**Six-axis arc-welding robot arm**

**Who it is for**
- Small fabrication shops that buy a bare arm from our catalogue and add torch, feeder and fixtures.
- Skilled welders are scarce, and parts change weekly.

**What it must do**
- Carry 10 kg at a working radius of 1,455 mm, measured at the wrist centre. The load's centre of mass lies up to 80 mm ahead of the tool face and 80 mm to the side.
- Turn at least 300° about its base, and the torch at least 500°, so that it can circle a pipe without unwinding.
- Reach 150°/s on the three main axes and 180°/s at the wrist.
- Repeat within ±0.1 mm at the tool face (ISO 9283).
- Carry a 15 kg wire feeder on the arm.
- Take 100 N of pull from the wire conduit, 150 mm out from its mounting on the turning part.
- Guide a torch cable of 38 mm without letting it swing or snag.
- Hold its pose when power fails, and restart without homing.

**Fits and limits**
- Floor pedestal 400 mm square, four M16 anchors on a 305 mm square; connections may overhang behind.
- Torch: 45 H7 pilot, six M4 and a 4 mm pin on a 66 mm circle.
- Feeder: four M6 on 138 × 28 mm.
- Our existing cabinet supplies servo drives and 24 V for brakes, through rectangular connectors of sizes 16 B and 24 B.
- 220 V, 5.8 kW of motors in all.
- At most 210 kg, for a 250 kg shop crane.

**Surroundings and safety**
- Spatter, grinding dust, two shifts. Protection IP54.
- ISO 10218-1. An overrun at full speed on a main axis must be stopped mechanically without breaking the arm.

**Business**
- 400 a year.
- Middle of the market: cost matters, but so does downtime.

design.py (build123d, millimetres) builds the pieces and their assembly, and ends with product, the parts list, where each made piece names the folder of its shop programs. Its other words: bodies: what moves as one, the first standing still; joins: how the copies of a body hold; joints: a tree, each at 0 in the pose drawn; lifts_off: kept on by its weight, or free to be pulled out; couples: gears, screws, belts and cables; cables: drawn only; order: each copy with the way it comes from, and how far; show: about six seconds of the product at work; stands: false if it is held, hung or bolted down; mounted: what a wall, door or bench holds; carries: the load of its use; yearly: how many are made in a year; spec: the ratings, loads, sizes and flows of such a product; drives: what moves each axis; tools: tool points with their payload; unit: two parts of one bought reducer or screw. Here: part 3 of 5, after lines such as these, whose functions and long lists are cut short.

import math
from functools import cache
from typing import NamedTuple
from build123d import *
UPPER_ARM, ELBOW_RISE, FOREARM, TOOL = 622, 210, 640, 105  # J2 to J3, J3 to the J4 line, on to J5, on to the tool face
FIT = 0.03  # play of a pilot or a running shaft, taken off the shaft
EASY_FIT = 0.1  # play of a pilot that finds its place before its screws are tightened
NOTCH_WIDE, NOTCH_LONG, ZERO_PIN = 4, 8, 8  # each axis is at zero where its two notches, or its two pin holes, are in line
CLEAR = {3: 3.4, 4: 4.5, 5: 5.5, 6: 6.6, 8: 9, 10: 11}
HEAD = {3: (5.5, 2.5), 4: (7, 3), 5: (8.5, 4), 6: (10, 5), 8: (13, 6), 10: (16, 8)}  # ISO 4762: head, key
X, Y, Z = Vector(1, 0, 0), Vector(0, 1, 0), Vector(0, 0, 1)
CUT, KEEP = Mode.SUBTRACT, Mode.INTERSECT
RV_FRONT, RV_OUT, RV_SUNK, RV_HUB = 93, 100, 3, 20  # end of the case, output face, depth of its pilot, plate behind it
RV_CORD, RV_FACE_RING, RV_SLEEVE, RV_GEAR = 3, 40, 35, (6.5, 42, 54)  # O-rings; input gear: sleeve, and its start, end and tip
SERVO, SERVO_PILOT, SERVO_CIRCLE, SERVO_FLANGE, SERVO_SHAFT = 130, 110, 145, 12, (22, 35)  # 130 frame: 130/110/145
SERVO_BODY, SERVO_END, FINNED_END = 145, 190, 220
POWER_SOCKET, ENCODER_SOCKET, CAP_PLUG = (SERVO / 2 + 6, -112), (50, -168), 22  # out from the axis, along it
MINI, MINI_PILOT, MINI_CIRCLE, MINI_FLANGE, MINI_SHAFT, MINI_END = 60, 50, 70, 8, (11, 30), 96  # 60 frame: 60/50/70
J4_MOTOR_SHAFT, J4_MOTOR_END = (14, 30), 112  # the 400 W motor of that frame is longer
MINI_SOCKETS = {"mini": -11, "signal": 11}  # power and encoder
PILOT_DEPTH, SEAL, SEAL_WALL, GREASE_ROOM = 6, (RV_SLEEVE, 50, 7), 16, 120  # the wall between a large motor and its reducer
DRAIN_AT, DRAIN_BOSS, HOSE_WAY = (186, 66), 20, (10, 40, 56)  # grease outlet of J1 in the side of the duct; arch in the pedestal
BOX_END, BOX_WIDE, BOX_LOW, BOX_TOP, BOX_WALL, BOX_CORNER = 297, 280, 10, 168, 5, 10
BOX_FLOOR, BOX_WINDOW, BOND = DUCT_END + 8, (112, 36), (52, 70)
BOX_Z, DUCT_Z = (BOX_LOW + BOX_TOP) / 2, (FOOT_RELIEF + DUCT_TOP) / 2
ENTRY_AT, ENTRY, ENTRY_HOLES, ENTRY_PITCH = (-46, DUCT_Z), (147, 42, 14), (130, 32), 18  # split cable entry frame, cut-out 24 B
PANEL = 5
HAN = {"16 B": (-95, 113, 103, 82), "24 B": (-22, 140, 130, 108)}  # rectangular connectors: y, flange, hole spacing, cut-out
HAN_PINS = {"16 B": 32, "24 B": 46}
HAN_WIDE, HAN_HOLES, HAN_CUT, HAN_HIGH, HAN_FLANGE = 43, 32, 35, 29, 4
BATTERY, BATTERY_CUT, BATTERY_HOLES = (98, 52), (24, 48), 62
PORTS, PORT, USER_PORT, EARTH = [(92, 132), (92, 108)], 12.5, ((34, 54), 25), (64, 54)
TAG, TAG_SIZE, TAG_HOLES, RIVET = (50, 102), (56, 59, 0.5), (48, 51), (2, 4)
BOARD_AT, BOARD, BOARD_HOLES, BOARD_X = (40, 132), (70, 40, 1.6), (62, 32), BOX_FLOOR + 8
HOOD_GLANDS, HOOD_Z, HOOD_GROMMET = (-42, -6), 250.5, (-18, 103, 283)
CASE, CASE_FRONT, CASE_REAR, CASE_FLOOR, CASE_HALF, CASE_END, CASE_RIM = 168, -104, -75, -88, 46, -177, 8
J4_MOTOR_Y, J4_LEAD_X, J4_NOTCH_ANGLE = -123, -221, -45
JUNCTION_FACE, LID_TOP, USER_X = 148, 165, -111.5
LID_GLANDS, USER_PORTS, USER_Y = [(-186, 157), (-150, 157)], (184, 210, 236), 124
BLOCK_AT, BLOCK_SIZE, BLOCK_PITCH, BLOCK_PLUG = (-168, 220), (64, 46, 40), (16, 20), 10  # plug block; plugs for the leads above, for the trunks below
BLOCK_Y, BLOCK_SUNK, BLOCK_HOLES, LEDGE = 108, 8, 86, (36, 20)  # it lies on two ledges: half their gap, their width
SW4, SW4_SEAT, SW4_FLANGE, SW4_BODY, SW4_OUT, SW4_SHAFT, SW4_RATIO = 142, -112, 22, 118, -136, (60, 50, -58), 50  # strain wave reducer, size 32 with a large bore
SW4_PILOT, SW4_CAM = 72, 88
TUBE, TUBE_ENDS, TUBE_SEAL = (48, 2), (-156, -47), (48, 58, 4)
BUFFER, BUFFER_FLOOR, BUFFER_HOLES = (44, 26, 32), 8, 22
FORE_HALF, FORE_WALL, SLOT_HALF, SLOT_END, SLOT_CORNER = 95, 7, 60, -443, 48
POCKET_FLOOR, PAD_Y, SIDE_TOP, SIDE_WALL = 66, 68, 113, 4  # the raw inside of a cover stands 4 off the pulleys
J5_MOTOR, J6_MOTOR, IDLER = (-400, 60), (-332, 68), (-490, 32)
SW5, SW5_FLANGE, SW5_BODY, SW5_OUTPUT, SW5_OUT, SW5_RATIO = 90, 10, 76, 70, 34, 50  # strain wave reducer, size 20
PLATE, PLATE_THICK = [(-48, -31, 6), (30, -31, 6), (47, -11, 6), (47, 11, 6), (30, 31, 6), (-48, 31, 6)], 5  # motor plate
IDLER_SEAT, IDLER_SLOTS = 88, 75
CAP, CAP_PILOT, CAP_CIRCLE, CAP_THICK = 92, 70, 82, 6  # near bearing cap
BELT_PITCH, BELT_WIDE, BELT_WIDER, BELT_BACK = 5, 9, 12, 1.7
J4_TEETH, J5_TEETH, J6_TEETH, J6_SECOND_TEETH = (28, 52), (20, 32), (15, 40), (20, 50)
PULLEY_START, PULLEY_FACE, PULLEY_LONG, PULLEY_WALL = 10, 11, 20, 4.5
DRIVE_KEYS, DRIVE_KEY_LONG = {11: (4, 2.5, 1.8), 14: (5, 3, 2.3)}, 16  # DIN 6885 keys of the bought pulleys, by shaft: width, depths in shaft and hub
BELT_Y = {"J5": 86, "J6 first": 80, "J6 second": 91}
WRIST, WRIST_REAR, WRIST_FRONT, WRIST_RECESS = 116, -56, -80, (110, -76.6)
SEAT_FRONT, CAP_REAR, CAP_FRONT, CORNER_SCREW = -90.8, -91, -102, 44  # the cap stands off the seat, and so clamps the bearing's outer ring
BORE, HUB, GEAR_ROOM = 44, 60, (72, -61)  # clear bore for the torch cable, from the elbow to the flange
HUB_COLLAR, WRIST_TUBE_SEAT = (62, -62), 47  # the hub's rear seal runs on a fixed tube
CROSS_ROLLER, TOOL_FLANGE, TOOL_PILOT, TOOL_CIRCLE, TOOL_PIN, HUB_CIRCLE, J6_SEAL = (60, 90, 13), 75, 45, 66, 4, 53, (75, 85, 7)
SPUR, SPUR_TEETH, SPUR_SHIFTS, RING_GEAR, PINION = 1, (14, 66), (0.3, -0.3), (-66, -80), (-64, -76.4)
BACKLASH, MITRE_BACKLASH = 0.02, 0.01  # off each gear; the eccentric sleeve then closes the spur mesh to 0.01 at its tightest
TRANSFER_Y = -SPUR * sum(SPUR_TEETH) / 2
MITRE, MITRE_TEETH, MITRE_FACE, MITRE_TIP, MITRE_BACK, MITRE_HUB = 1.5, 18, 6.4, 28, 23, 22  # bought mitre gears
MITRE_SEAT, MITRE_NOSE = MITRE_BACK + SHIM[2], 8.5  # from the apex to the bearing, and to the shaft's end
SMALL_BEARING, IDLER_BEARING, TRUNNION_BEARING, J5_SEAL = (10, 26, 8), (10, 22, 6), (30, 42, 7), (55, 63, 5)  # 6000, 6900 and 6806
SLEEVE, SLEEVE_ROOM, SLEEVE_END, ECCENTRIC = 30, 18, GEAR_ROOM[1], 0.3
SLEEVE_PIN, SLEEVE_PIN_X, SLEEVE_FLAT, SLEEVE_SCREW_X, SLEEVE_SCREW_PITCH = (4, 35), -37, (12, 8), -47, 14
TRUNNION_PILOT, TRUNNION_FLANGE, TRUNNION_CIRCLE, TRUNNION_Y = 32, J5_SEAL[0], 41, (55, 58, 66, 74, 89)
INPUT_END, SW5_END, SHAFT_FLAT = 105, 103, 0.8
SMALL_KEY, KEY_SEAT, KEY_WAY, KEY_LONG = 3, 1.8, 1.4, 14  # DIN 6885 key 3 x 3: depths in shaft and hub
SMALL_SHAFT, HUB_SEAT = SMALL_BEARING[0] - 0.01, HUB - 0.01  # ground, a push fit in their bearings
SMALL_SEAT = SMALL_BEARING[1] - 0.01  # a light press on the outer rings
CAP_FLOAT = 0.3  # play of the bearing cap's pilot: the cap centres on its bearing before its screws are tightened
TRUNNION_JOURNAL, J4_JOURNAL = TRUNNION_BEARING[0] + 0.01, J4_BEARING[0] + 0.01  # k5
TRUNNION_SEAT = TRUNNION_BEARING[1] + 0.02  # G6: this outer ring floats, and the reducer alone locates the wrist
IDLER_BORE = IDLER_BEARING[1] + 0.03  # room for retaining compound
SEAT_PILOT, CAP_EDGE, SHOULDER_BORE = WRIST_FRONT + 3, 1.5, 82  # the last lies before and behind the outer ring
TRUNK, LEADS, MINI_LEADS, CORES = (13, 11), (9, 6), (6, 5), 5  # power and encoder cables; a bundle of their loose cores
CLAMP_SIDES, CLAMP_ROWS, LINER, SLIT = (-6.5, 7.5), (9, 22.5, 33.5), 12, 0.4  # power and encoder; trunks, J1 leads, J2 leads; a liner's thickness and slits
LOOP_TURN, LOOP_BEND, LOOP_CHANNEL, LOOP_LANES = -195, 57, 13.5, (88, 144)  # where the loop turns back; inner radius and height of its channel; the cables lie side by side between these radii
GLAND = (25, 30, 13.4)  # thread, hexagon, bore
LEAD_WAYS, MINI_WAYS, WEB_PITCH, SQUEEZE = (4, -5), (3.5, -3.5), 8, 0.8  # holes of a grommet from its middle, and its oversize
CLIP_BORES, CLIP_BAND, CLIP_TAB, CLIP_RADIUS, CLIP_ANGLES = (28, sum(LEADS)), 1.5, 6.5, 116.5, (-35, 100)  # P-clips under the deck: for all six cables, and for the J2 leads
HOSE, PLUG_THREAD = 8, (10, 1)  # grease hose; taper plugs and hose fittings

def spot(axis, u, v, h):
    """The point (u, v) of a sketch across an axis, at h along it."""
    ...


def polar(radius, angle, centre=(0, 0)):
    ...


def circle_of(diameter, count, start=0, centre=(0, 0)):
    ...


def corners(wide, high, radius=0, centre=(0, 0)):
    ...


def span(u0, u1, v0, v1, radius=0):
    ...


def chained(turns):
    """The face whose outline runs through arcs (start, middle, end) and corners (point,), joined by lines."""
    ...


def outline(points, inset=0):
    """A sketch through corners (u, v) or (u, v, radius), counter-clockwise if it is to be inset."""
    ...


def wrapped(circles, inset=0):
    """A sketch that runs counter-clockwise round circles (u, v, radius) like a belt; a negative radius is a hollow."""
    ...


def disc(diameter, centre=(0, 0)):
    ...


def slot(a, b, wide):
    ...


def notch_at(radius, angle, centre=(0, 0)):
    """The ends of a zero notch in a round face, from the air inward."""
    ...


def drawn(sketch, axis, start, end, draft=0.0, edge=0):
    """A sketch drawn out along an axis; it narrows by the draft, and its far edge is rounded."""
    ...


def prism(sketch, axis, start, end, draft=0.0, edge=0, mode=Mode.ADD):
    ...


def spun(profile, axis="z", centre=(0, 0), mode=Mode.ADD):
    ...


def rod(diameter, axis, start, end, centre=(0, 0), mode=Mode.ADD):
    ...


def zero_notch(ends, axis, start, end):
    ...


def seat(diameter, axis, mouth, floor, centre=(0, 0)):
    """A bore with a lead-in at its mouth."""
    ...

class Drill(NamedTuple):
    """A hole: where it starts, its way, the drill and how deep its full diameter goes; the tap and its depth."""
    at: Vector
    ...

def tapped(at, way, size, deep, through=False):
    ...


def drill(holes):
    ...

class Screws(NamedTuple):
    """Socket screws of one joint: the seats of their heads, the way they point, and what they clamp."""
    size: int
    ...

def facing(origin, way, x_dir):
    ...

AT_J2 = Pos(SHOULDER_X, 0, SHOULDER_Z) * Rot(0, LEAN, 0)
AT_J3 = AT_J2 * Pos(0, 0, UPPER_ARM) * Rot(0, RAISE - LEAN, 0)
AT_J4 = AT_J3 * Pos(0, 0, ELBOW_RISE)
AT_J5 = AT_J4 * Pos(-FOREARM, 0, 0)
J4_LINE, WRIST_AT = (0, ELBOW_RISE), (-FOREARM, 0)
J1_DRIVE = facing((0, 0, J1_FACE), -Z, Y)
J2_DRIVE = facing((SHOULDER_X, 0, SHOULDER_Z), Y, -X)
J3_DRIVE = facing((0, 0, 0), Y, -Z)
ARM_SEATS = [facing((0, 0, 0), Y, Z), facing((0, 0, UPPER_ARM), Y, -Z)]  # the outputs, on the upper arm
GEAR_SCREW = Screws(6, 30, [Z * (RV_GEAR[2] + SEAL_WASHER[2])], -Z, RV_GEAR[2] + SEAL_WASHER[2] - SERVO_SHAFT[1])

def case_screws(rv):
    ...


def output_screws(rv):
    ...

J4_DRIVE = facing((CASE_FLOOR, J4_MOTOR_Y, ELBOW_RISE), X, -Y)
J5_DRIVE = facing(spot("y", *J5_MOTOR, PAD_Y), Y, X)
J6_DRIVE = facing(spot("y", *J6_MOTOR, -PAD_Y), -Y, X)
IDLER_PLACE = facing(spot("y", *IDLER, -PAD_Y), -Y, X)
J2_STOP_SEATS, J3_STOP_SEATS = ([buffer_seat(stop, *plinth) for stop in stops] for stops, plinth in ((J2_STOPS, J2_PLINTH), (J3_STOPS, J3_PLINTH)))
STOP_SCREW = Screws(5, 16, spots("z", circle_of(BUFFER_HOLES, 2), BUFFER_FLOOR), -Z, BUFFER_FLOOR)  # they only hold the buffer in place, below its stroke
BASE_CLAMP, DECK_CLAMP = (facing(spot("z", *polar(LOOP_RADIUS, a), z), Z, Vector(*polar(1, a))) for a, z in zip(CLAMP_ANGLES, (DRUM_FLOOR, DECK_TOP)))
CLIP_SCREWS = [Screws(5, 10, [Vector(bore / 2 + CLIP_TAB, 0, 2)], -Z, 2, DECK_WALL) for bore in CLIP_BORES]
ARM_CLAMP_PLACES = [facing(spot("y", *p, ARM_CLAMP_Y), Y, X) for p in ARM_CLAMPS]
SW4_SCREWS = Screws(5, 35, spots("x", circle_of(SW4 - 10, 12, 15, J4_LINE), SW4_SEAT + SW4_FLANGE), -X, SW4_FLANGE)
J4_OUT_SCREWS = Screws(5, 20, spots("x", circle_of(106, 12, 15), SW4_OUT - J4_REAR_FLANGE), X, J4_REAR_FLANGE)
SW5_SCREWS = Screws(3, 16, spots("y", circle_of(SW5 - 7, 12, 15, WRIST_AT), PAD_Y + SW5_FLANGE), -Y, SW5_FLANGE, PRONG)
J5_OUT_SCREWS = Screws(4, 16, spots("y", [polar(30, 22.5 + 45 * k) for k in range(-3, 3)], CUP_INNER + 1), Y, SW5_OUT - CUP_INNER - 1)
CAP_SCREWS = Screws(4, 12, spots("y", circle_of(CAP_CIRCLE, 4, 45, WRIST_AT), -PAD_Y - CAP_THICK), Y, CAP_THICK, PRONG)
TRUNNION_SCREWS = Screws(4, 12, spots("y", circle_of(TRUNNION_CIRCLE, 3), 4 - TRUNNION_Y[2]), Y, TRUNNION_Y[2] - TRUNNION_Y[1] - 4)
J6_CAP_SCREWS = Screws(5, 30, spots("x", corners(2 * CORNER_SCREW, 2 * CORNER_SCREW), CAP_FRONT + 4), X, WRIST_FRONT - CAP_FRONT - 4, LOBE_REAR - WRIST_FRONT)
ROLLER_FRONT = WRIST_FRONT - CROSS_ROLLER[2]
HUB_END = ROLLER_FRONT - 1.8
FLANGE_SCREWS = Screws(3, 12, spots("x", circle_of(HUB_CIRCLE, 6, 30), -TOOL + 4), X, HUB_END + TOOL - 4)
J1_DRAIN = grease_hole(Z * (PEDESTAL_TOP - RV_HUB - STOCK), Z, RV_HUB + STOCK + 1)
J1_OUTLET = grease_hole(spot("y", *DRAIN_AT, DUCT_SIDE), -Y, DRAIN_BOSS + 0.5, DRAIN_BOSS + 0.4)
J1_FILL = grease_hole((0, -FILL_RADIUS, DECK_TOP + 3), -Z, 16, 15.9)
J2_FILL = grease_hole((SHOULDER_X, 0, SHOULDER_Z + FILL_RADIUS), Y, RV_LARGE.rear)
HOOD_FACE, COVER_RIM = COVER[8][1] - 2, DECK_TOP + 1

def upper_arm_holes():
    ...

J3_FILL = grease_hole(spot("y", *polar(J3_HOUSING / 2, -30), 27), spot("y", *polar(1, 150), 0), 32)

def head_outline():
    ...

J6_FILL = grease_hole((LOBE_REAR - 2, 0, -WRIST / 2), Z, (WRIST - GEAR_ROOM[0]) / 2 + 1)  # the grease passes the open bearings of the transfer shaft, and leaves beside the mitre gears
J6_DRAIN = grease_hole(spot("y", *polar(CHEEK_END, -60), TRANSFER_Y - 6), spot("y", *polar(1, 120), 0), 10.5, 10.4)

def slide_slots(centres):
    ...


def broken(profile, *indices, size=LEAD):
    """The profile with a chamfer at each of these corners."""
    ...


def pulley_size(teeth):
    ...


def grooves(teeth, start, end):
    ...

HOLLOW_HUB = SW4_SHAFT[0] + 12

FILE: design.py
HOLLOW_PULLEY = broken([(SW4_SHAFT[0], 0), (pulley_size(J4_TEETH[1]), 0), (pulley_size(J4_TEETH[1]), PULLEY_FACE), (HOLLOW_HUB, PULLEY_FACE), (HOLLOW_HUB, PULLEY_LONG - 1), (SW4_SHAFT[0], PULLEY_LONG - 1)], 0, 4)
HOLLOW_SCREWS = [tapped(spot("z", *polar(HOLLOW_HUB / 2, a), 15), Vector(*polar(-1, a)), 4, 6.5, True) for a in (0, 90)]


def make_hollow_pulley():
    with BuildPart() as part:
        spun(HOLLOW_PULLEY)
        grooves(J4_TEETH[1], 0, PULLEY_FACE)
        drill(HOLLOW_SCREWS)
    return part.part


SMALL, LARGE, INPUT_TIP = (pulley_size(teeth) for teeth in (J6_SECOND_TEETH[0], J6_TEETH[1], J6_SECOND_TEETH[1]))
IDLER_ROWS = (8, 26)  # its bearings above the seat's underside; the second belt runs right over the upper one
IDLER_STEPS = (BELT_Y["J6 first"] - PAD_Y - 1.5, BELT_Y["J6 first"] - PAD_Y + BELT_WIDE + 1.5, BELT_Y["J6 second"] - PAD_Y + BELT_WIDER + 1.5)
IDLER_WAIST, IDLER_TOP = (row + IDLER_BEARING[2] for row in IDLER_ROWS)
IDLER_PULLEY = broken([(IDLER_BORE, IDLER_ROWS[0]), (30, IDLER_ROWS[0]), (30, IDLER_STEPS[0]), (LARGE, IDLER_STEPS[0]), (LARGE, IDLER_STEPS[1]), (SMALL, IDLER_STEPS[1]), (SMALL, IDLER_STEPS[2]),
                       (IDLER_BORE, IDLER_STEPS[2]), (IDLER_BORE, IDLER_ROWS[1]), (19.5, IDLER_ROWS[1]), (19.5, IDLER_WAIST), (IDLER_BORE, IDLER_WAIST)], 0, 7)
IDLER_STUB = broken([(0, 0), (IDLER_SEAT, 0), (IDLER_SEAT, PLATE_THICK), (13, PLATE_THICK), (13, IDLER_ROWS[0]), (SMALL_SHAFT, IDLER_ROWS[0]), (SMALL_SHAFT, IDLER_TOP), (0, IDLER_TOP)], 2, 6)
LARGE_WASHER = (4.3, 12, 1)  # ISO 7093
STUB_SCREW = Screws(4, 8, [Z * (IDLER_TOP + LARGE_WASHER[2])], -Z, LARGE_WASHER[2])


def make_idler_pulley():
    with BuildPart() as part:
        spun(IDLER_PULLEY)
        grooves(J6_TEETH[1], *IDLER_STEPS[:2])
        grooves(J6_SECOND_TEETH[0], *IDLER_STEPS[1:])
    return part.part


def make_idler_seat():
    with BuildPart() as part:
        spun(IDLER_STUB)
        for a, b in slide_slots(circle_of(IDLER_SLOTS, 3)):
            prism(slot(a, b, CLEAR[4]), "z", 0, PLATE_THICK, mode=CUT)
        drill(STUB_SCREW.tapped())
    return part.part


# the J6 input: z counts out from the middle of the wrist, toward the near cover
INPUT_TEETH, INNER_SHOULDER = (BELT_Y["J6 second"] - 1, BELT_Y["J6 second"] + BELT_WIDER + 1), 14  # the second bears on an inner ring alone
INPUT_PULLEY = broken([(SMALL_BEARING[0], TRUNNION_Y[4]), (INNER_SHOULDER, TRUNNION_Y[4]), (INNER_SHOULDER, INPUT_TEETH[0]), (INPUT_TIP, INPUT_TEETH[0]), (INPUT_TIP, INPUT_TEETH[1]),
                       (INPUT_TIP + 4, INPUT_TEETH[1]), (INPUT_TIP + 4, INPUT_END), (SMALL_BEARING[0], INPUT_END)], 0, 7, size=0.3)
INPUT_SCREW = tapped((0, 12, sum(INPUT_TEETH) / 2 + 0.5), -Y, 4, 8, True)
INPUT_ACCESS = Drill(Vector(0, INPUT_TIP / 2, INPUT_SCREW.at.Z), -Y, CLEAR[4], INPUT_TIP / 2 - INPUT_SCREW.at.Y)
MITRE_SCREW = tapped((0, MITRE_HUB / 2, MITRE_BACK - 4), -Y, 4, 7, True)
INPUT_SHAFT = broken([(0, MITRE_NOSE - TRANSFER_Y), (SMALL_SHAFT, MITRE_NOSE - TRANSFER_Y), (SMALL_SHAFT, INPUT_END), (0, INPUT_END)], 1, 2, size=0.3)
INPUT_FLATS, FLAT_LONG = (MITRE_SCREW.at.Z - TRANSFER_Y, INPUT_SCREW.at.Z), 6
MITRE_KEY = MITRE_BACK - KEY_LONG / 2  # its middle
INPUT_KEYS = [MITRE_KEY - TRANSFER_Y, sum(INPUT_TEETH) / 2]
KEY_FLOOR, KEY_ROOF = SMALL_BEARING[0] / 2 - KEY_SEAT, SMALL_BEARING[0] / 2 + KEY_WAY


def flat(diameter, at, long=FLAT_LONG, side=X):
    """A flat for a set screw, on a shaft along z."""
    with Locations(facing(Z * at + side * (diameter / 2 - SHAFT_FLAT), side, Z)):
        Box(long, diameter, diameter, align=(Align.CENTER, Align.CENTER, Align.MIN), mode=CUT)


class Key(NamedTuple):
    """A parallel key on the first axis of a shaft along z: its sizes, and the radii of its seat and of the hub's keyway."""
    wide: int
    long: int
    floor: float
    roof: float


J6_KEY = Key(SMALL_KEY, KEY_LONG, KEY_FLOOR, KEY_ROOF)
MOTOR_KEY_AT, SW5_KEY_AT = PULLEY_START + PULLEY_LONG / 2, SW5_END - PULLEY_LONG / 2  # their middles


def drive_key(shaft):
    wide, in_shaft, in_hub = DRIVE_KEYS[shaft]
    return Key(wide, DRIVE_KEY_LONG, shaft / 2 - in_shaft, shaft / 2 + in_hub)


def key_outline(at, key):
    return slot((0, at - (key.long - key.wide) / 2), (0, at + (key.long - key.wide) / 2), key.wide)


def key_seat(at, key=J6_KEY):
    prism(key_outline(at, key), "x", key.floor, key.roof, mode=CUT)


def keyway(start, end, key=J6_KEY):
    prism(outline(span(0, key.roof, -key.wide / 2, key.wide / 2)), "z", start, end, mode=CUT)


def make_input_pulley():
    with BuildPart() as part:
        spun(INPUT_PULLEY)
        grooves(J6_SECOND_TEETH[1], *INPUT_TEETH)
        keyway(TRUNNION_Y[4], INPUT_END)
        drill([INPUT_ACCESS, INPUT_SCREW])
    return part.part


def make_input_shaft():
    with BuildPart() as part:
        spun(INPUT_SHAFT)
        for at in INPUT_FLATS:
            flat(SMALL_BEARING[0], at, side=Y)
        for at in INPUT_KEYS:
            key_seat(at)
    return part.part


INPUT_ROWS = (MITRE_SEAT - TRANSFER_Y, TRUNNION_Y[4] - SMALL_BEARING[2])  # the input shaft's bearings
OUTER_SHOULDER = 22  # bears on their outer rings alone


def trunnion_profile():
    start, flange, back, shoulder, end = TRUNNION_Y
    bore, inner, outer, journal = SMALL_SEAT, INPUT_ROWS[0] + SMALL_BEARING[2], INPUT_ROWS[1], shoulder + TRUNNION_BEARING[2] + 1
    return broken([(bore, start), (TRUNNION_PILOT - FIT, start), (TRUNNION_PILOT - FIT, flange), (TRUNNION_FLANGE, flange), (TRUNNION_FLANGE, back), (33, back), (33, shoulder), (TRUNNION_JOURNAL, shoulder),
                   (TRUNNION_JOURNAL, journal), (TRUNNION_BEARING[0] - EASY_FIT, journal + 0.5), (TRUNNION_BEARING[0] - EASY_FIT, end), (bore, end), (bore, outer), (OUTER_SHOULDER, outer), (OUTER_SHOULDER, inner), (bore, inner)], 0, 1, 4, 10, 11)


NEAR_SIDE = facing((0, 0, 0), -Y, X)
TRUNNION_HOLES = [h for screws in [TRUNNION_SCREWS.moved(NEAR_SIDE.inverse())] for h in screws.sunk(4, 7.5) + screws.clear()]


def make_trunnion():
    with BuildPart() as part:
        spun(trunnion_profile())
        drill(TRUNNION_HOLES)
    return part.part


CAP_NOSE, CAP_BOSS = TRUNNION_Y[2] - J5_SEAL[2] - 0.5, (52, TRUNNION_Y[3] + TRUNNION_BEARING[2] + 1.5)
BEARING_CAP = broken([(J5_SEAL[1], CAP_NOSE), (CAP_PILOT - CAP_FLOAT, CAP_NOSE), (CAP_PILOT - CAP_FLOAT, PAD_Y), (CAP, PAD_Y), (CAP, PAD_Y + CAP_THICK), (CAP_BOSS[0], PAD_Y + CAP_THICK), CAP_BOSS,
                      (TRUNNION_SEAT, CAP_BOSS[1]), (TRUNNION_SEAT, PAD_Y), (J5_SEAL[0] + 2, PAD_Y), (J5_SEAL[0] + 2, TRUNNION_Y[2]), (J5_SEAL[1], TRUNNION_Y[2])], 0, 1, 4, 6, 8)
CAP_HOLES = CAP_SCREWS.moved((Pos(-FOREARM, 0, 0) * NEAR_SIDE).inverse()).clear()


def make_bearing_cap():
    with BuildPart() as part:
        spun(BEARING_CAP)
        drill(CAP_HOLES)
    return part.part


def spur_outline(teeth, shift):
    """Involute teeth of 20 degrees; one stands on the first axis."""
    pitch, slope = SPUR * teeth / 2, math.radians(20)
    base, root, tip = pitch * math.cos(slope), pitch + (shift - 1.25) * SPUR, pitch + (shift + 1) * SPUR
    involute = lambda r: math.sqrt(max(r * r / base ** 2 - 1, 0)) - math.acos(min(base / r, 1))
    half = lambda r: math.degrees((SPUR * (math.pi / 2 + 2 * shift * math.tan(slope)) - BACKLASH) / (2 * pitch) + involute(pitch) - involute(r))
    low, foot = max(base, root + 0.3), math.degrees(0.18 / root)
    arcs = [[low + (tip - low) * t for t in ts] for ts in ([(0, 0.1, 0.3), (0.3, 0.6, 1)] if low == base else [(0, 0.45, 1)])]
    turns = []
    for a in (360 * k / teeth for k in range(teeth)):
        turns += [(Vector(*polar(root, a - half(low) - foot)),), *(tuple(Vector(*polar(r, a + side * half(r))) for r in radii[::-side]) for side in (-1, 1) for radii in arcs[::-side]), (Vector(*polar(root, a + half(low) + foot)),)]
    return chained(turns)


def spur_teeth(k, start, end):
    prism(disc(SPUR * SPUR_TEETH[k] + 6) - spur_outline(SPUR_TEETH[k], SPUR_SHIFTS[k]), "z", start, end, mode=CUT)


# the wrist's shafts: z counts forward from J5, y downward
FORWARD = facing((0, 0, 0), -X, Y)
PINION_TIP, RING_TIP = (round(SPUR * (teeth + 2 + 2 * shift), 1) for teeth, shift in zip(SPUR_TEETH, SPUR_SHIFTS))
TRANSFER_SHAFT = broken([(0, MITRE_NOSE), (SMALL_SHAFT, MITRE_NOSE), (SMALL_SHAFT, -SLEEVE_END), (12, -SLEEVE_END), (12, -PINION[0]), (PINION_TIP, -PINION[0]), (PINION_TIP, -PINION[1]), (0, -PINION[1])], 1, size=0.3)
TRANSFER_ROWS = (MITRE_SEAT, -SLEEVE_END - SMALL_BEARING[2])
SLEEVE_GROOVE = (SLEEVE - SLEEVE_PIN[0] - 0.4, -SLEEVE_PIN_X - (SLEEVE_PIN[0] + FIT) / 2, -SLEEVE_PIN_X + (SLEEVE_PIN[0] + FIT) / 2)
SLEEVE_OUTSIDE = broken([(0, MITRE_SEAT), (SLEEVE - FIT, MITRE_SEAT), (SLEEVE - FIT, -SLEEVE_END), (0, -SLEEVE_END)], 1)
SLEEVE_WAIST = (TRANSFER_ROWS[0] + SMALL_BEARING[2], TRANSFER_ROWS[1])
TRANSFER_SLEEVE = broken([(SMALL_SEAT, MITRE_SEAT), (SLEEVE + 2, MITRE_SEAT), (SLEEVE + 2, -SLEEVE_END), (SMALL_SEAT, -SLEEVE_END), (SMALL_SEAT, SLEEVE_WAIST[1]), (OUTER_SHOULDER, SLEEVE_WAIST[1]), (SLEEVE_ROOM, SLEEVE_WAIST[1] - 1),
                          (SLEEVE_ROOM, SLEEVE_WAIST[0] + 1), (OUTER_SHOULDER, SLEEVE_WAIST[0]), (SMALL_SEAT, SLEEVE_WAIST[0])], 0, 3)
GEAR_HUB = broken([(TUBE_SEAL[1], -HUB_COLLAR[1]), (HUB_COLLAR[0], -HUB_COLLAR[1]), (HUB_COLLAR[0], -RING_GEAR[0]), (RING_TIP, -RING_GEAR[0]), (RING_TIP, -RING_GEAR[1]), (HUB_SEAT, -RING_GEAR[1]), (HUB_SEAT, -HUB_END), (BORE, -HUB_END),
                   (BORE, 1 - RING_GEAR[0]), (TUBE[0] + 1, 1 - RING_GEAR[0]), (TUBE[0] + 1, -RING_GEAR[0]), (TUBE_SEAL[1], -RING_GEAR[0])], 0, 6)
WRIST_TUBE = broken([(BORE, -WRIST_REAR), (WRIST_TUBE_SEAT + 0.04, -WRIST_REAR), (WRIST_TUBE_SEAT + 0.04, -GEAR_ROOM[1]), (TUBE[0], -GEAR_ROOM[1]), (TUBE[0], -RING_GEAR[0]), (BORE, -RING_GEAR[0])], 0, 1, 4, 5)
TOOL_PROFILE = broken([(TOOL_PILOT, 2 - ROLLER_FRONT), (HUB, 2 - ROLLER_FRONT), (HUB, -ROLLER_FRONT), (72, -ROLLER_FRONT), (72, 1 - ROLLER_FRONT), (TOOL_FLANGE, 1 - ROLLER_FRONT), (TOOL_FLANGE, TOOL), (TOOL_PILOT, TOOL)], 6, 7)
HUB_SCREWS = FLANGE_SCREWS.moved(FORWARD.inverse())
FLANGE_NOTCH, CAP_NOTCH, FACE_NOTCH_DEEP = notch_at(TOOL_FLANGE / 2, 90), [(0, -WRIST / 2 - NOTCH_WIDE), (0, -J6_SEAL[1] / 2 - NOTCH_WIDE)], 1.5


def make_transfer_shaft():
    with BuildPart() as part:
        spun(TRANSFER_SHAFT)
        spur_teeth(0, -PINION[0], -PINION[1])
        flat(SMALL_BEARING[0], MITRE_SCREW.at.Z, side=Y)
        key_seat(MITRE_KEY)
    return part.part


def make_transfer_sleeve():  # an eccentric: two set screws on its flat turn it to close the spur mesh and lock it, and a pin in its groove locates it
    centre, (floor, start, end) = (0, -ECCENTRIC), SLEEVE_GROOVE
    with BuildPart() as part:
        spun(TRANSFER_SLEEVE)
        spun(SLEEVE_OUTSIDE, "z", centre, KEEP)
        prism(disc(SLEEVE + 2, centre) - disc(floor, centre), "z", start, end, mode=CUT)
        prism(outline(corners(SLEEVE, SLEEVE_FLAT[1], 0, (0, -SLEEVE_SCREW_X))), "y", SLEEVE_FLAT[0] - ECCENTRIC, SLEEVE, mode=CUT)
    return part.part


def make_gear_hub():  # at the rated torque its flanks bear 800 MPa, of the 900 that they last under
    with BuildPart() as part:
        spun(GEAR_HUB)
        spur_teeth(1, -RING_GEAR[0], -RING_GEAR[1])
        drill(HUB_SCREWS.tapped())
    return part.part


def make_wrist_tube():  # the track of the hub's rear seal
    with BuildPart() as part:
        spun(WRIST_TUBE)
    return part.part


def tool_flange_holes():
    return (HUB_SCREWS.clear() + HUB_SCREWS.sunk(4, 6) + [tapped(spot("z", *p, TOOL), -Z, 4, 8) for p in circle_of(TOOL_CIRCLE, 6)]
            + [Drill(spot("z", *polar(TOOL_CIRCLE / 2, -90), TOOL), -Z, TOOL_PIN, 2 * TOOL_PIN, reamed=True)])


def make_tool_flange():  # hollow torch flange: pilot 45 H7, six M4, pin hole 4 H7
    with BuildPart() as part:
        spun(TOOL_PROFILE)
        zero_notch(FLANGE_NOTCH, "z", TOOL, TOOL - FACE_NOTCH_DEEP)
        drill(tool_flange_holes())
    return part.part


def make_j6_seat():
    with BuildPart() as part:
        prism(head_outline(), "x", WRIST_FRONT, SEAT_FRONT)
        rod(WRIST_RECESS[0] - EASY_FIT, "x", WRIST_FRONT, SEAT_PILOT)
        rod(SHOULDER_BORE, "x", SEAT_PILOT, SEAT_FRONT, mode=CUT)
        seat(CROSS_ROLLER[1], "x", SEAT_FRONT, WRIST_FRONT)
        drill(J6_CAP_SCREWS.clear(SEAT_FRONT - CAP_FRONT - 4))
    return part.part


def make_j6_cap():
    with BuildPart() as part:
        prism(head_outline(), "x", CAP_REAR, CAP_FRONT)
        chamfer(part.faces().sort_by(Axis.X)[0].edges(), CAP_EDGE)
        rod(SHOULDER_BORE, "x", CAP_REAR, CAP_FRONT, mode=CUT)
        seat(CROSS_ROLLER[1], "x", CAP_REAR, ROLLER_FRONT)
        zero_notch(CAP_NOTCH, "x", CAP_FRONT, CAP_FRONT + FACE_NOTCH_DEEP)
        seat(J6_SEAL[1], "x", CAP_FRONT, CAP_FRONT + J6_SEAL[2])
        drill(J6_CAP_SCREWS.clear() + J6_CAP_SCREWS.sunk(4))
    return part.part


# ================================================================ bought parts
def hexagon(flats):
    return outline(circle_of(flats / math.cos(math.radians(30)), 6))


@cache
def make_screw(size, length):  # ISO 4762
    head, key = HEAD[size]
    tip = min(0.6, 0.12 * size)
    with BuildPart() as part:
        spun([(0, -length), (size - 2 * tip, -length), (size, tip - length), (size, 0), (head, 0), (head, 0.9 * size), (0.9 * head, size), (0, size)])
        prism(hexagon(key), "z", size, 0.45 * size, mode=CUT)
    return part.part


@cache
def make_set_screw(size, length):  # ISO 4026
    tip = min(0.6, 0.12 * size)
    with BuildPart() as part:
        spun([(0, -length), (size - 2 * tip, -length), (size, tip - length), (size, 0), (0, 0)])
        prism(hexagon(size / 2), "z", 0, -min(0.49 * size, length / 2), mode=CUT)
    return part.part


@cache
def make_ring(bore, outside, wide):
    with BuildPart() as part:
        spun([(bore, 0), (outside, 0), (outside, wide), (bore, wide)])
    return part.part


def make_inner_ring(bore, outside, wide):
    return make_ring(bore, bore + 0.32 * (outside - bore), wide)


def make_outer_ring(bore, outside, wide):
    """With the rollers and shields."""
    inner = bore + 0.32 * (outside - bore) + 0.06
    shield = outside - 0.3 * (outside - bore)
    with BuildPart() as part:
        spun([(inner, 0.3), (shield, 0.3), (shield, 0), (outside, 0), (outside, wide), (shield, wide), (shield, wide - 0.3), (inner, wide - 0.3)])
    return part.part


def make_key(key=J6_KEY):  # DIN 6885 A
    with BuildPart() as part:
        prism(key_outline(0, key), "x", key.floor, key.floor + key.wide)
    return part.part


def make_dowel(d, long):  # ISO 2338
    with BuildPart() as part:
        spun(broken([(0, 0), (d, 0), (d, long), (0, long)], 1, 2, size=d / 10))
    return part.part


def make_rivet():  # ISO 8746; its grooves stand proud of the hole
    d, long = RIVET
    with BuildPart() as part:
        spun([(0, -long), (d + 0.04, -long), (d + 0.04, 0), (1.8 * d, 0), (1.8 * d, 0.6 * d, 0.5 * d), (0, 0.6 * d)])
    return part.part


def make_lip_seal(bore, housing, wide):
    outside = housing + (0.35 if housing > 100 else 0.2)  # its rubber rim is pressed in
    with BuildPart() as part:
        spun([(bore, wide - 2), (bore + 3, 1.5), (bore + 3, 0), (outside, 0), (outside, wide), (outside - 3, wide), (outside - 3, 1.5), (bore + 5, 1.5), (bore + 3, wide - 1), (bore, wide - 1)])
    return part.part


def make_o_ring(bore, cord):
    with BuildPart() as part:
        Torus((bore + cord) / 2, cord / 2)
    return part.part


def rotor_profile(shaft, core, end, gap=0):
    """Shaft, magnet core, brake disc and encoder disc of a servo motor."""
    d, a, b = shaft[0] + (FIT if gap else 0), -0.14 * end, -0.5 * end
    steps = [(a, b, core), (-0.6 * end, -0.64 * end, 1.2 * core), (-0.86 * end, -0.88 * end, 0.7 * core)]
    return [(0, shaft[1]), (d, shaft[1]), *(p for top, low, size in steps for p in ((d, top + gap), (size + 2 * gap, top + gap), (size + 2 * gap, low - gap), (d, low - gap))), (d, -0.9 * end - gap), (0, -0.9 * end - gap)]


def servo_frame(size, circle, flange, length, hole):
    """The square flange and the fluted body of a servo motor."""
    prism(outline(corners(size, size, 0.09 * size)), "z", 0, -length, edge=1.5)
    rod(circle + 0.17 * size, "z", 0, -length, mode=KEEP)
    for a in (45, 135, 225, 315):
        rod(hole, "z", 0, -flange, polar(circle / 2, a), CUT)
        rod(0.27 * size, "z", -flange, -length, polar(circle / 2 + 0.06 * size, a), CUT)


def make_servo(finned=False):
    cap, end = 92, FINNED_END if finned else SERVO_END
    with BuildPart() as part:
        servo_frame(SERVO, SERVO_CIRCLE, SERVO_FLANGE, SERVO_BODY, CLEAR[8])
        prism(outline(corners(SERVO + 2, SERVO + 2)) - outline(corners(SERVO - 3, SERVO - 3)), "z", -24, -92, mode=CUT)
        if finned:
            prism(outline(circle_of(cap + 20, 8, 22.5)), "z", -SERVO_BODY, -SERVO_END + 10, edge=2)
            prism(disc(cap), "z", -SERVO_END + 10, -end, edge=2)
            add([drawn(outline(span(cap / 2 - 5, cap, -2, 2)), "z", -SERVO_END + 6, -end).rotate(Axis.Z, 12 * k + 6) for k in range(30)], mode=CUT)
        else:
            prism(outline([p for u, v, _ in corners(cap, cap) for p in (((u, v * 0.52), (u * 0.52, v)) if u * v > 0 else ((u * 0.52, v), (u, v * 0.52)))]), "z", -SERVO_BODY, -end, edge=2)
            rod(CAP_PLUG, "y", cap / 2 - 1, cap / 2 + 1.5, (0, ENCODER_SOCKET[1]))
        spun([(0, 0), (SERVO_PILOT - FIT, 0), (SERVO_PILOT - FIT, PILOT_DEPTH - 1.5), (SERVO_PILOT - 1, PILOT_DEPTH - 1), (0, PILOT_DEPTH - 1)])
        for (out, z), d in ((POWER_SOCKET, 23), (ENCODER_SOCKET, 17)):
            prism(outline(corners(d + 10, d + 8, 3, (0, z))), "x", out - 10, out + (4 if finned and d < 20 else 0))
            rod(d, "x", out, out + 10 + (4 if finned and d < 20 else 0), (0, z))
        spun(rotor_profile(SERVO_SHAFT, 66, SERVO_END, 0.5), mode=CUT)
    return part.part


KEY, KEY_HIGH = 6, 2.5  # DIN 6885 key 6 x 6


def make_servo_rotor():
    with BuildPart() as part:
        spun(rotor_profile(SERVO_SHAFT, 66, SERVO_END))
        prism(slot((0, 13), (0, SERVO_SHAFT[1] - 5), KEY), "x", 0, SERVO_SHAFT[0] / 2 + KEY_HIGH)
        drill(GEAR_SCREW.tapped())
    return part.part


def make_mini_servo(shaft, end):
    with BuildPart() as part:
        servo_frame(MINI, MINI_CIRCLE, MINI_FLANGE, end, CLEAR[4])
        prism(outline(corners(MINI + 2, MINI + 2)) - outline(corners(MINI - 1.4, MINI - 1.4)), "z", 24 - end, 22 - end, mode=CUT)
        spun(broken([(0, 0), (MINI_PILOT - FIT, 0), (MINI_PILOT - FIT, 3), (0, 3)], 2))
        for kind, v in MINI_SOCKETS.items():
            rod(PLUGS[kind][0], "z", -end, -end - PLUGS[kind][3], (0, v))
        spun(rotor_profile(shaft, 30, end, 0.5), mode=CUT)
    return part.part


def make_mini_rotor(shaft, end):
    with BuildPart() as part:
        spun(rotor_profile(shaft, 30, end))
        key_seat(MOTOR_KEY_AT, drive_key(shaft[0]))
    return part.part


PLUGS = {"power": (23, 28, 24, 10, 15), "encoder": (17, 21, 20, 10, 11), "mini": (12, 15, 14, 6, 8), "signal": (8, 12, 13.5, 6, 7)}  # thread, size, height, depth, cable outlet

def make_plug(kind):
    """A keyed angle plug with a coupling nut; its cable leaves along x."""
    thread, size, high, deep, outlet = PLUGS[kind]
    with BuildPart() as part:
        spun([(thread, 0), (size, 0), (size, deep - 2), (size - 2, deep - 2), (size - 2, high, 2), (0, high), (0, deep), (thread, deep)])
        rod(outlet - 2, "x", 0, size / 2 + 4, (0, high - outlet / 2))
    return part.part


def plug_outlet(kind):
    _, size, high, _, outlet = PLUGS[kind]
    return Vector(size / 2 + 4, 0, high - outlet / 2)


def rv_ring(rv):
    """Bores of the O-rings on a reducer's pilot, and round the grease hole in its output face, inside the screws."""
    return rv.pilot - 5, RV_FACE_RING


def make_rv_case(rv):
    top, groove, body = rv.seat + rv.flange, rv.rear + 8, rv.output + 0.2
    with BuildPart() as part:
        spun(broken([(body - 12, rv.rear), (rv.pilot - FIT, rv.rear), (rv.pilot - FIT, groove - 2), (rv_ring(rv)[0], groove - 2), (rv_ring(rv)[0], groove + 2), (rv.pilot - FIT, groove + 2), (rv.pilot - FIT, rv.seat), (rv.outside, rv.seat),
                     (rv.outside, top), (rv.pilot - 1, top), (rv.pilot - 1, RV_FRONT), (body, RV_FRONT), (body, top), (body + 4, top), (body + 4, rv.seat), (body - 12, rv.seat)], 1))
        drill(case_screws(rv).clear())
    return part.part


def make_rv_output(rv):
    top, d, ring = rv.seat + rv.flange, rv.output - FIT, rv_ring(rv)[1]
    with BuildPart() as part:
        spun(broken([(RV_SLEEVE + 2, rv.rear), (d - 12, rv.rear), (d - 12, rv.seat + 0.1), (d + 4, rv.seat + 0.1), (d + 4, top - 0.1), (d, top - 0.1), (d, RV_OUT), (ring + 7, RV_OUT), (ring + 7, RV_OUT - 2.4), (ring - 1, RV_OUT - 2.4),
                     (ring - 1, RV_OUT), (21, RV_OUT), (21, RV_GEAR[1] + 1), (RV_SLEEVE + 2, RV_GEAR[1] + 1)], 6))
        drill(output_screws(rv).tapped())
    return part.part


def make_input_gear():  # screwed to its motor on the bench, it enters the seal chamfer first, along the lip
    start, end, tip = RV_GEAR
    with BuildPart() as part:
        spun(broken([(SERVO_SHAFT[0] + FIT, start), (RV_SLEEVE, start), (RV_SLEEVE, end), (20, end), (20, tip), (CLEAR[6], tip), (CLEAR[6], SERVO_SHAFT[1]), (SERVO_SHAFT[0] + FIT, SERVO_SHAFT[1])], 0, 1, 2, 4, size=1))
        prism(outline(span(0, SERVO_SHAFT[0] / 2 + KEY_HIGH + 0.3, -KEY / 2, KEY / 2)), "z", start, SERVO_SHAFT[1], mode=CUT)
    return part.part


def make_sw4_case():
    rear = SW4_SEAT + SW4_FLANGE
    with BuildPart() as part:
        spun([(SW4_SHAFT[0] + FIT, rear + 6), (110, rear + 6), (110, rear), (SW4, rear), (SW4, SW4_SEAT), (SW4_BODY - FIT, SW4_SEAT), (SW4_BODY - FIT, SW4_SEAT - 6), (100.1, SW4_SEAT - 6), (100.1, SW4_SEAT + 2),
              (110, SW4_SEAT + 2), (110, rear - 4), (SW4_SHAFT[0] + FIT, rear - 4)], "x")
        drill(SW4_SCREWS.moved(Pos(0, 0, -ELBOW_RISE)).clear())
    return part.part


def make_sw4_output():
    rear = SW4_SEAT + SW4_FLANGE - 4.1
    with BuildPart() as part:
        spun([(SW4_CAM + 1, rear), (109.8, rear), (109.8, SW4_SEAT + 2.1), (100, SW4_SEAT + 2.1), (100, SW4_SEAT - 6.5), (SW4_BODY - 3, SW4_SEAT - 6.5), (SW4_BODY - 3, SW4_OUT), (SW4_PILOT - FIT, SW4_OUT), (SW4_PILOT - FIT, SW4_OUT - 2.5),
              (SW4_SHAFT[0] + FIT, SW4_OUT - 2.5), (SW4_SHAFT[0] + FIT, SW4_OUT + 10), (SW4_CAM + 1, SW4_OUT + 10)], "x")
        drill(J4_OUT_SCREWS.tapped())
    return part.part


def make_sw4_input():
    """The hollow wave generator, along z."""
    (d, bore, end), collar = SW4_SHAFT, SW4_SEAT + SW4_FLANGE - 4.1
    with BuildPart() as part:
        spun([(bore, end), (d - 0.01, end), (d - 0.01, collar), (d + 10, collar), (d + 10, SW4_SEAT), (SW4_CAM, SW4_SEAT), (SW4_CAM, SW4_OUT + 10.1), (d - 0.01, SW4_OUT + 10.1), (d - 0.01, SW4_OUT), (bore, SW4_OUT)])
        for side in (X, Y):
            flat(d, end - 4.5, 9, side)
    return part.part


def make_sw5_case():
    top = PAD_Y + SW5_FLANGE
    with BuildPart() as part:
        spun([(MINI_SHAFT[0] + FIT, top + 4), (60, top + 4), (60, top), (SW5, top), (SW5, PAD_Y), (SW5_BODY - FIT, PAD_Y), (SW5_BODY - FIT, SLOT_HALF), (62.1, SLOT_HALF), (62.1, PAD_Y - 3), (68, PAD_Y - 3), (68, top - 4), (MINI_SHAFT[0] + FIT, top - 4)], "y")
        drill(SW5_SCREWS.moved(Pos(FOREARM, 0, 0)).clear())
    return part.part


def make_sw5_output():
    top, d = PAD_Y + SW5_FLANGE - 4.1, SW5_OUTPUT - FIT
    with BuildPart() as part:
        spun([(51, top), (67.8, top), (67.8, PAD_Y - 2.9), (62, PAD_Y - 2.9), (62, SLOT_HALF - 0.5), (d, SLOT_HALF - 0.5), (d, SW5_OUT + 0.5), (d - 1, SW5_OUT), (0, SW5_OUT), (0, SW5_OUT + 14), (51, SW5_OUT + 14)], "y")
        drill(J5_OUT_SCREWS.tapped())
    return part.part


def make_sw5_input():
    """The wave generator on its shaft, along z."""
    with BuildPart() as part:
        spun([(0, SW5_END), (MINI_SHAFT[0], SW5_END), (MINI_SHAFT[0], SW5_OUT + 24), (50, SW5_OUT + 24), (50, SW5_OUT + 14.5), (0, SW5_OUT + 14.5)])
        key_seat(SW5_KEY_AT, drive_key(MINI_SHAFT[0]))
    return part.part


def hub_screw(bore):
    """A quarter turn from the key; it only keeps the pulley from sliding along its shaft."""
    return tapped((0, bore / 2 + PULLEY_WALL, PULLEY_LONG - 3.5), -Y, 4, PULLEY_WALL + 0.5, True)


def make_stock_pulley(teeth, bore, flanged=True):
    """Of each belt's two pulleys one is plain, so that the belt slides on over it."""
    d, top, hub = pulley_size(teeth), PULLEY_FACE + 1, bore + 2 * PULLEY_WALL
    rim = [(d + 5, 0), (d + 5, 1), (d, 1), (d, top), (d + 5, top), (d + 5, top + 1)] if flanged else [(d, 0), (d, top + 1)]
    with BuildPart() as part:
        spun([(bore + 0.02, 0), *rim, (hub, top + 1), (hub, PULLEY_LONG), (bore + 0.02, PULLEY_LONG)])
        grooves(teeth, *((1, top) if flanged else (0, top + 1)))
        keyway(0, PULLEY_LONG, drive_key(bore))
        drill([hub_screw(bore)])
    return part.part


STOCK_PULLEY = {"Pulley 28": (J4_TEETH[0], J4_MOTOR_SHAFT[0], True), "Pulley 32": (J5_TEETH[1], MINI_SHAFT[0], False), "Pulley 20": (J5_TEETH[0], MINI_SHAFT[0], True), "Pulley 15": (J6_TEETH[0], MINI_SHAFT[0], True)}


def make_belt(axis, start, centres, teeth, wide):
    wheels = [(*centre, pulley_size(count) / 2) for centre, count in zip(centres, teeth)]
    with BuildPart() as part:
        prism(wrapped(wheels, -BELT_BACK) - wrapped(wheels), axis, start, start + math.copysign(wide, start if axis == "y" else 1))
    return part.part


def belt_name(centres, teeth, wide):
    apart = math.dist(*centres)
    length = 2 * apart + BELT_PITCH * sum(teeth) / 2 + (BELT_PITCH * (teeth[1] - teeth[0]) / (2 * math.pi)) ** 2 / apart
    return f"toothed belt HTD {BELT_PITCH * round(length / BELT_PITCH)}-5M-{wide}"


BELTS = {"J4 belt": ("x", CASE_FLOOR + PULLEY_START + 2, [(J4_MOTOR_Y, ELBOW_RISE), J4_LINE], J4_TEETH, BELT_WIDE), "J5 belt": ("y", BELT_Y["J5"], [J5_MOTOR, WRIST_AT], J5_TEETH, BELT_WIDE),
         "J6 first belt": ("y", -BELT_Y["J6 first"], [J6_MOTOR, IDLER], J6_TEETH, BELT_WIDE), "J6 second belt": ("y", -BELT_Y["J6 second"], [IDLER, WRIST_AT], J6_SECOND_TEETH, BELT_WIDER)}


def make_mitre_gear():
    """Its apex is the origin; the teeth are involutes on the back cone."""
    lean, pitch, bore = math.sqrt(0.5), MITRE * MITRE_TEETH / 2, SMALL_BEARING[0]
    cone = pitch / lean
    base, inner = cone * math.cos(math.radians(20)), 1 - MITRE_FACE / cone
    on_cone = lambda r, k=1: (2 * k * r * lean, k * (pitch - (r - cone) * lean))
    involute = lambda r: math.sqrt(max(r * r / base ** 2 - 1, 0)) - math.acos(min(base / r, 1))
    gap = lambda r: math.degrees((math.pi * MITRE / 2 + MITRE_BACKLASH) / (2 * cone) - involute(cone) + involute(r)) / lean
    radii = [cone + MITRE * k for k in (-1.25, -0.76, -0.5, -0.25, 0, 0.35, 0.7, 1.15)]
    flank = [(on_cone(r)[0] / 2 / on_cone(r)[1], gap(r)) for r in radii]
    sections = [Wire.make_polygon([Vector(*polar(slope * z, side * a), z) for side in (-1, 1) for slope, a in flank[::-side]]) for z in (6, pitch + 2 * MITRE)]
    cutter, heel = Solid.make_loft(sections, ruled=True), on_cone(cone - 2 * MITRE)
    with BuildPart() as part:
        toe = on_cone(cone - 1.6 * MITRE, inner)
        spun([(bore, toe[1]), toe, on_cone(cone + MITRE, inner), on_cone(cone + MITRE), heel, (MITRE_HUB, heel[1]), (MITRE_HUB, MITRE_BACK), (bore, MITRE_BACK)])
        rod(MITRE_TIP, "z", 0, MITRE_BACK, mode=KEEP)
        add([Rot(0, 0, 360 * k / MITRE_TEETH) * cutter for k in range(MITRE_TEETH)], mode=CUT)
        keyway(0, MITRE_BACK)
        drill([MITRE_SCREW])
    return part.part


def make_buffer():
    with BuildPart() as part:
        prism(outline(corners(*BUFFER[:2], 3)), "z", 0, BUFFER[2], edge=1)
        drill(STOP_SCREW.clear() + STOP_SCREW.sunk(BUFFER[2] - BUFFER_FLOOR, 9))
    return part.part


def make_gland():
    thread, flats, bore = GLAND
    with BuildPart() as part:
        spun([(0, -6), (thread, -6), (thread, 7), (flats - 1, 7), (flats - 1, 22, 4), (0, 22)])
        for start, end in ((0, 4), (7, 15)):
            prism(hexagon(flats), "z", start, end)
        rod(bore, "z", -6, 22, mode=CUT)
    return part.part


def make_grommet(hole, rim, deep, ways=(), leads=()):
    with BuildPart() as part:
        spun([(0, -deep), (hole - 1, -deep), (hole + SQUEEZE, 1 - deep), (hole + SQUEEZE, 0), (rim, 0), (rim, 2, 1), (0, 2)])
        for centre, d in zip(ways, leads):
            rod(d, "z", -deep, 2, centre, CUT)
    return part.part


ENTRY_LEADS = (LEADS[1], TRUNK[1], LEADS[1], LEADS[0], TRUNK[0], LEADS[0])


def entry_way(k):
    return (k - 2.5) * ENTRY_PITCH


def make_cable_entry():
    with BuildPart() as part:
        prism(outline(corners(*ENTRY[:2], 4)), "z", 0, ENTRY[2])
        for k, d in enumerate(ENTRY_LEADS):
            rod(d + 0.2, "z", 0, ENTRY[2], (entry_way(k), 0), CUT)
        for u, v, _ in corners(*ENTRY_HOLES):
            rod(CLEAR[4], "z", 0, ENTRY[2], (u, v), CUT)
    return part.part


CLIP_HIGH = [bore / 2 + CLIP_BAND for bore in CLIP_BORES]


def make_p_clip(k):  # DIN 3016
    with BuildPart() as part:
        prism(disc(2 * CLIP_HIGH[k], (0, CLIP_HIGH[k])), "y", -6, 6)
        prism(outline(span(0, CLIP_SCREWS[k].seats[0].X + 4.5, 0, CLIP_SCREWS[k].grip)), "y", -6, 6)
        rod(CLIP_BORES[k], "y", -6, 6, (0, CLIP_HIGH[k]), CUT)
        drill(CLIP_SCREWS[k].clear())
    return part.part


FITTING_HIGH = 18


def make_hose_fitting():
    with BuildPart() as part:
        spun([(0, -8), (PLUG_THREAD[0], -8), (PLUG_THREAD[0], 0), (13, 0), (13, FITTING_HIGH), (0, FITTING_HIGH)])
        prism(hexagon(14), "z", 0, 6)
        rod(HOSE - 2, "z", -8, 4, mode=CUT)
        rod(HOSE, "z", 4, FITTING_HIGH, mode=CUT)
    return part.part


def make_blank_plug():
    with BuildPart() as part:
        spun([(0, -6), (16, -6), (16, 0), (20, 0), (20, 3, 1), (0, 3)])
        prism(hexagon(8), "z", 3, -2, mode=CUT)
    return part.part


HAN_BACK = 18


def make_connector(size):
    """A bulkhead housing with its locking levers; x across it, y along it."""
    _, long, holes, cut = HAN[size]
    with BuildPart() as part:
        prism(outline(corners(HAN_WIDE, long, 5)), "z", 0, HAN_FLANGE)
        prism(outline(corners(HAN_WIDE, cut + 11, 6)), "z", HAN_FLANGE, HAN_HIGH, edge=1.5)
        for side in (-1, 1):
            near, far = side * (cut / 2 - 12), side * (cut / 2 + 25)
            for x in (-HAN_WIDE / 2 - 2, HAN_WIDE / 2):
                prism(outline([(near, 12, 4), (near + side * 14, 12, 4), (far, HAN_HIGH - 4, 3), (far - side * 4, HAN_HIGH + 6, 3), (near - side * 3, HAN_HIGH + 8, 4)]), "x", x, x + 2)
            rod(7, "x", -HAN_WIDE / 2 - 1, HAN_WIDE / 2 + 1, (far - side * 6.5, HAN_HIGH + 0.5))
        prism(outline(corners(HAN_CUT, cut, 2)), "z", 0, HAN_HIGH, mode=CUT)
        for u, v, _ in corners(HAN_HOLES, holes):
            rod(CLEAR[4], "z", 0, HAN_FLANGE, (u, v), CUT)
    return part.part


def make_insert(size):
    """The contact insert, with four rows of pins."""
    cut, rows = HAN[size][3], math.ceil(HAN_PINS[size] / 4)
    with BuildPart() as part:
        prism(outline(corners(HAN_CUT, cut, 2)), "z", 0, 10)
        prism(outline(corners(HAN_CUT - 3, cut - 8, 2)), "z", 0, -HAN_BACK)
        with Locations([(6.5 * (k % 4 - 1.5), 7 * (k // 4 - (rows - 1) / 2), 10) for k in range(HAN_PINS[size])]):
            Cylinder(1.25, 12, align=(Align.CENTER, Align.CENTER, Align.MIN))
    return part.part


BATTERY_DEEP = 56


def make_battery_holder():
    with BuildPart() as part:
        prism(outline(corners(BATTERY_CUT[0] + 5, BATTERY_HOLES + 10, 4)), "z", 0, 2)
        prism(outline(corners(BATTERY_CUT[0] - 0.6, BATTERY_CUT[1] - 0.6, 2)), "z", -BATTERY_DEEP, 4)
        for side in (-1, 1):
            rod(CLEAR[3], "z", 0, 2, (0, side * BATTERY_HOLES / 2), CUT)
    return part.part


def make_earth_lug():
    with BuildPart() as part:
        prism(wrapped([(0, 0, 5), (16, 0, 2.5)]), "z", 0, 1)
        rod(5, "x", 9, 19, (0, 2.5))
        rod(5.3, "z", 0, 1, mode=CUT)
    return part.part


def make_plug_block():
    """z stands off its ledges, y points down."""
    wide, high, deep = BLOCK_SIZE
    with BuildPart() as part:
        prism(outline(corners(BLOCK_HOLES + 10, 12, 4)), "z", 0, 4)
        prism(outline(corners(wide, high, 2)), "z", -BLOCK_SUNK, deep - BLOCK_SUNK)
        with Locations(facing((0, -high / 2, deep / 2 - BLOCK_SUNK), -Y, X)), GridLocations(*BLOCK_PITCH, 4, 2):
            Box(BLOCK_PITCH[0] - 2, BLOCK_PITCH[1] - 3, BLOCK_PLUG, align=(Align.CENTER, Align.CENTER, Align.MIN))
        for x, _ in LID_GLANDS:
            rod(GLAND[0] - 3, "y", high / 2, high / 2 + BLOCK_PLUG, (x - BLOCK_AT[0], deep / 2 - BLOCK_SUNK))
        for centre in circle_of(BLOCK_HOLES, 2):
            rod(CLEAR[3], "z", 0, 4, centre, CUT)
    return part.part


# ================================================================ places
HERE = Location()
DRIVES = [J1_DRIVE, J2_DRIVE, AT_J3 * J3_DRIVE]
OUTPUTS = [J1_DRIVE, AT_J2 * ARM_SEATS[0], AT_J2 * ARM_SEATS[1]]
MINIS = [AT_J3 * J4_DRIVE, AT_J4 * J5_DRIVE, AT_J4 * J6_DRIVE]
STOPS = [*J2_STOP_SEATS, *(AT_J3 * place for place in J3_STOP_SEATS)]
AT_LOOP, AT_TRUNK_GUIDE = Rot(0, 0, LOOP_TURN), AT_J2 * ARM_CLAMP_PLACES[0]
CLAMPS = [BASE_CLAMP, DECK_CLAMP, AT_J2 * ARM_CLAMP_PLACES[1]]
CLAMP_LINERS = [place * facing(Y * LINER / 2, -Y, X) for place in CLAMPS]
AT_IDLER, AT_NEAR, AT_FRONT = AT_J4 * IDLER_PLACE, AT_J5 * NEAR_SIDE, AT_J5 * FORWARD
AT_SLEEVE = AT_FRONT * Pos(TRANSFER_Y, 0, 0)
AT_TRANSFER = AT_SLEEVE * Rot(0, 0, 90)  # half a tooth of both its gears, for the meshes
AT_SW4, AT_SW5 = AT_J4 * facing((0, 0, 0), X, Y), AT_J5 * facing((0, 0, 0), Y, X)
AT_HOLLOW = AT_SW4 * Pos(0, 0, CASE_FLOOR + PULLEY_START + 1)
STOCK_PULLEYS = [MINIS[0] * Pos(0, 0, PULLEY_START), AT_SW5 * Pos(0, 0, BELT_Y["J5"] - 2), MINIS[1] * Pos(0, 0, BELT_Y["J5"] + BELT_WIDE + 2 - PAD_Y) * Rot(180, 0, 0), MINIS[2] * Pos(0, 0, PULLEY_START)]
MITRES = [AT_TRANSFER, AT_NEAR * Pos(0, 0, -TRANSFER_Y)]
TRANSFER_BEARINGS, INPUT_BEARINGS, IDLER_BEARINGS = ([frame * Pos(0, 0, z) for z in rows] for frame, rows in ((AT_SLEEVE, TRANSFER_ROWS), (AT_NEAR, INPUT_ROWS), (AT_IDLER, IDLER_ROWS)))
HAN_PLACES = {size: facing((BOX_END + PANEL, y, BOX_Z), X, Y) for size, (y, *_) in HAN.items()}
AT_BOARD, AT_BATTERY = facing(spot("x", *BOARD_AT, BOARD_X), X, Y), facing(spot("x", *BATTERY, BOX_END + PANEL), X, Y)
AT_LUG, AT_BLOCK = facing(spot("x", *EARTH, BOX_END), -X, -Z), AT_J3 * facing(spot("y", *BLOCK_AT, BLOCK_Y), Y, X)
AT_BOND, AT_ENTRY = facing(spot("x", *BOND, BOARD_X), X, -Z), facing(spot("x", *ENTRY_AT, BOX_FLOOR), X, Y)
FITTINGS = [facing(J1_DRAIN.at, -Z, X), facing(J1_OUTLET.at - Y * DRAIN_BOSS, -Y, X)]
KEYS = [AT_TRANSFER * Pos(0, 0, MITRE_KEY), *(AT_NEAR * Pos(0, 0, at) for at in INPUT_KEYS)]
POWER_PLUGS = [place * facing((POWER_SOCKET[0], 0, POWER_SOCKET[1]), X, way) for place, way in zip(DRIVES, (Z, -Y, Y))]
ENCODER_PLUGS = [place * facing((ENCODER_SOCKET[0] + lift, 0, ENCODER_SOCKET[1]), X, way) for place, way, lift in zip(DRIVES, (-Y, -Y, Y), (0, 0, 4))]
MINI_PLUGS = {kind: [place * facing((0, MINI_SOCKETS[kind], -end), -Z, Vector(*polar(1, a))) for place, end, a in zip(MINIS, (J4_MOTOR_END, MINI_END, MINI_END), angles)]
              for kind, angles in (("mini", (180, 50, 232)), ("signal", (180, 25, 234)))}
LEAD_HOLES, MINI_HOLES = ([(u, 0) for u in ways] for ways in (LEAD_WAYS, MINI_WAYS))
WEB_HOLES = [(u * WEB_PITCH / 2, v * WEB_PITCH / 2) for u in (-1, 1) for v in (-1, 1)]
GLANDS = [*(facing((x, HOOD_FACE, HOOD_Z), Y, Z) for x in HOOD_GLANDS), *(AT_J3 * facing(spot("y", *p, LID_TOP), Y, Z) for p in LID_GLANDS)]


def screwed(screws, *frames):
    return [frame * place * make_screw(screws.size, screws.length) for frame in frames for place in screws.places()]


def tip_on(frame, hole, radius, length):
    """The place of a set screw in a radial hole, with its tip at that radius."""
    out = math.hypot(hole.at.X, hole.at.Y)
    return frame * Plane(hole.at + hole.way * (out - radius - length), z_dir=-hole.way).location


def in_hole(frame, hole, sunk):
    return frame * Plane(hole.at + hole.way * sunk, z_dir=-hole.way).location


GREASE_PLUGS = [in_hole(HERE, J1_FILL, 3.5), in_hole(HERE, J2_FILL, 0), in_hole(AT_J3, J3_FILL, 1), in_hole(HERE, J1_OUTLET, 0.5), *(in_hole(AT_J2, h, 0) for h in upper_arm_holes()["drains"]),
                in_hole(AT_J5, J6_FILL, 0.5), in_hole(AT_J5, J6_DRAIN, 0.5)]
SHORT_SET_SCREWS = [*(tip_on(place, hub_screw(bore), bore / 2, 5) for place, (_, bore, _) in zip(STOCK_PULLEYS, STOCK_PULLEY.values())), *(tip_on(AT_HOLLOW, h, SW4_SHAFT[0] / 2 - SHAFT_FLAT, 5) for h in HOLLOW_SCREWS),
                    *(tip_on(place, hole, SMALL_BEARING[0] / 2 - SHAFT_FLAT, 5) for place, hole in zip((*MITRES, AT_NEAR), (MITRE_SCREW, MITRE_SCREW, INPUT_SCREW)))]
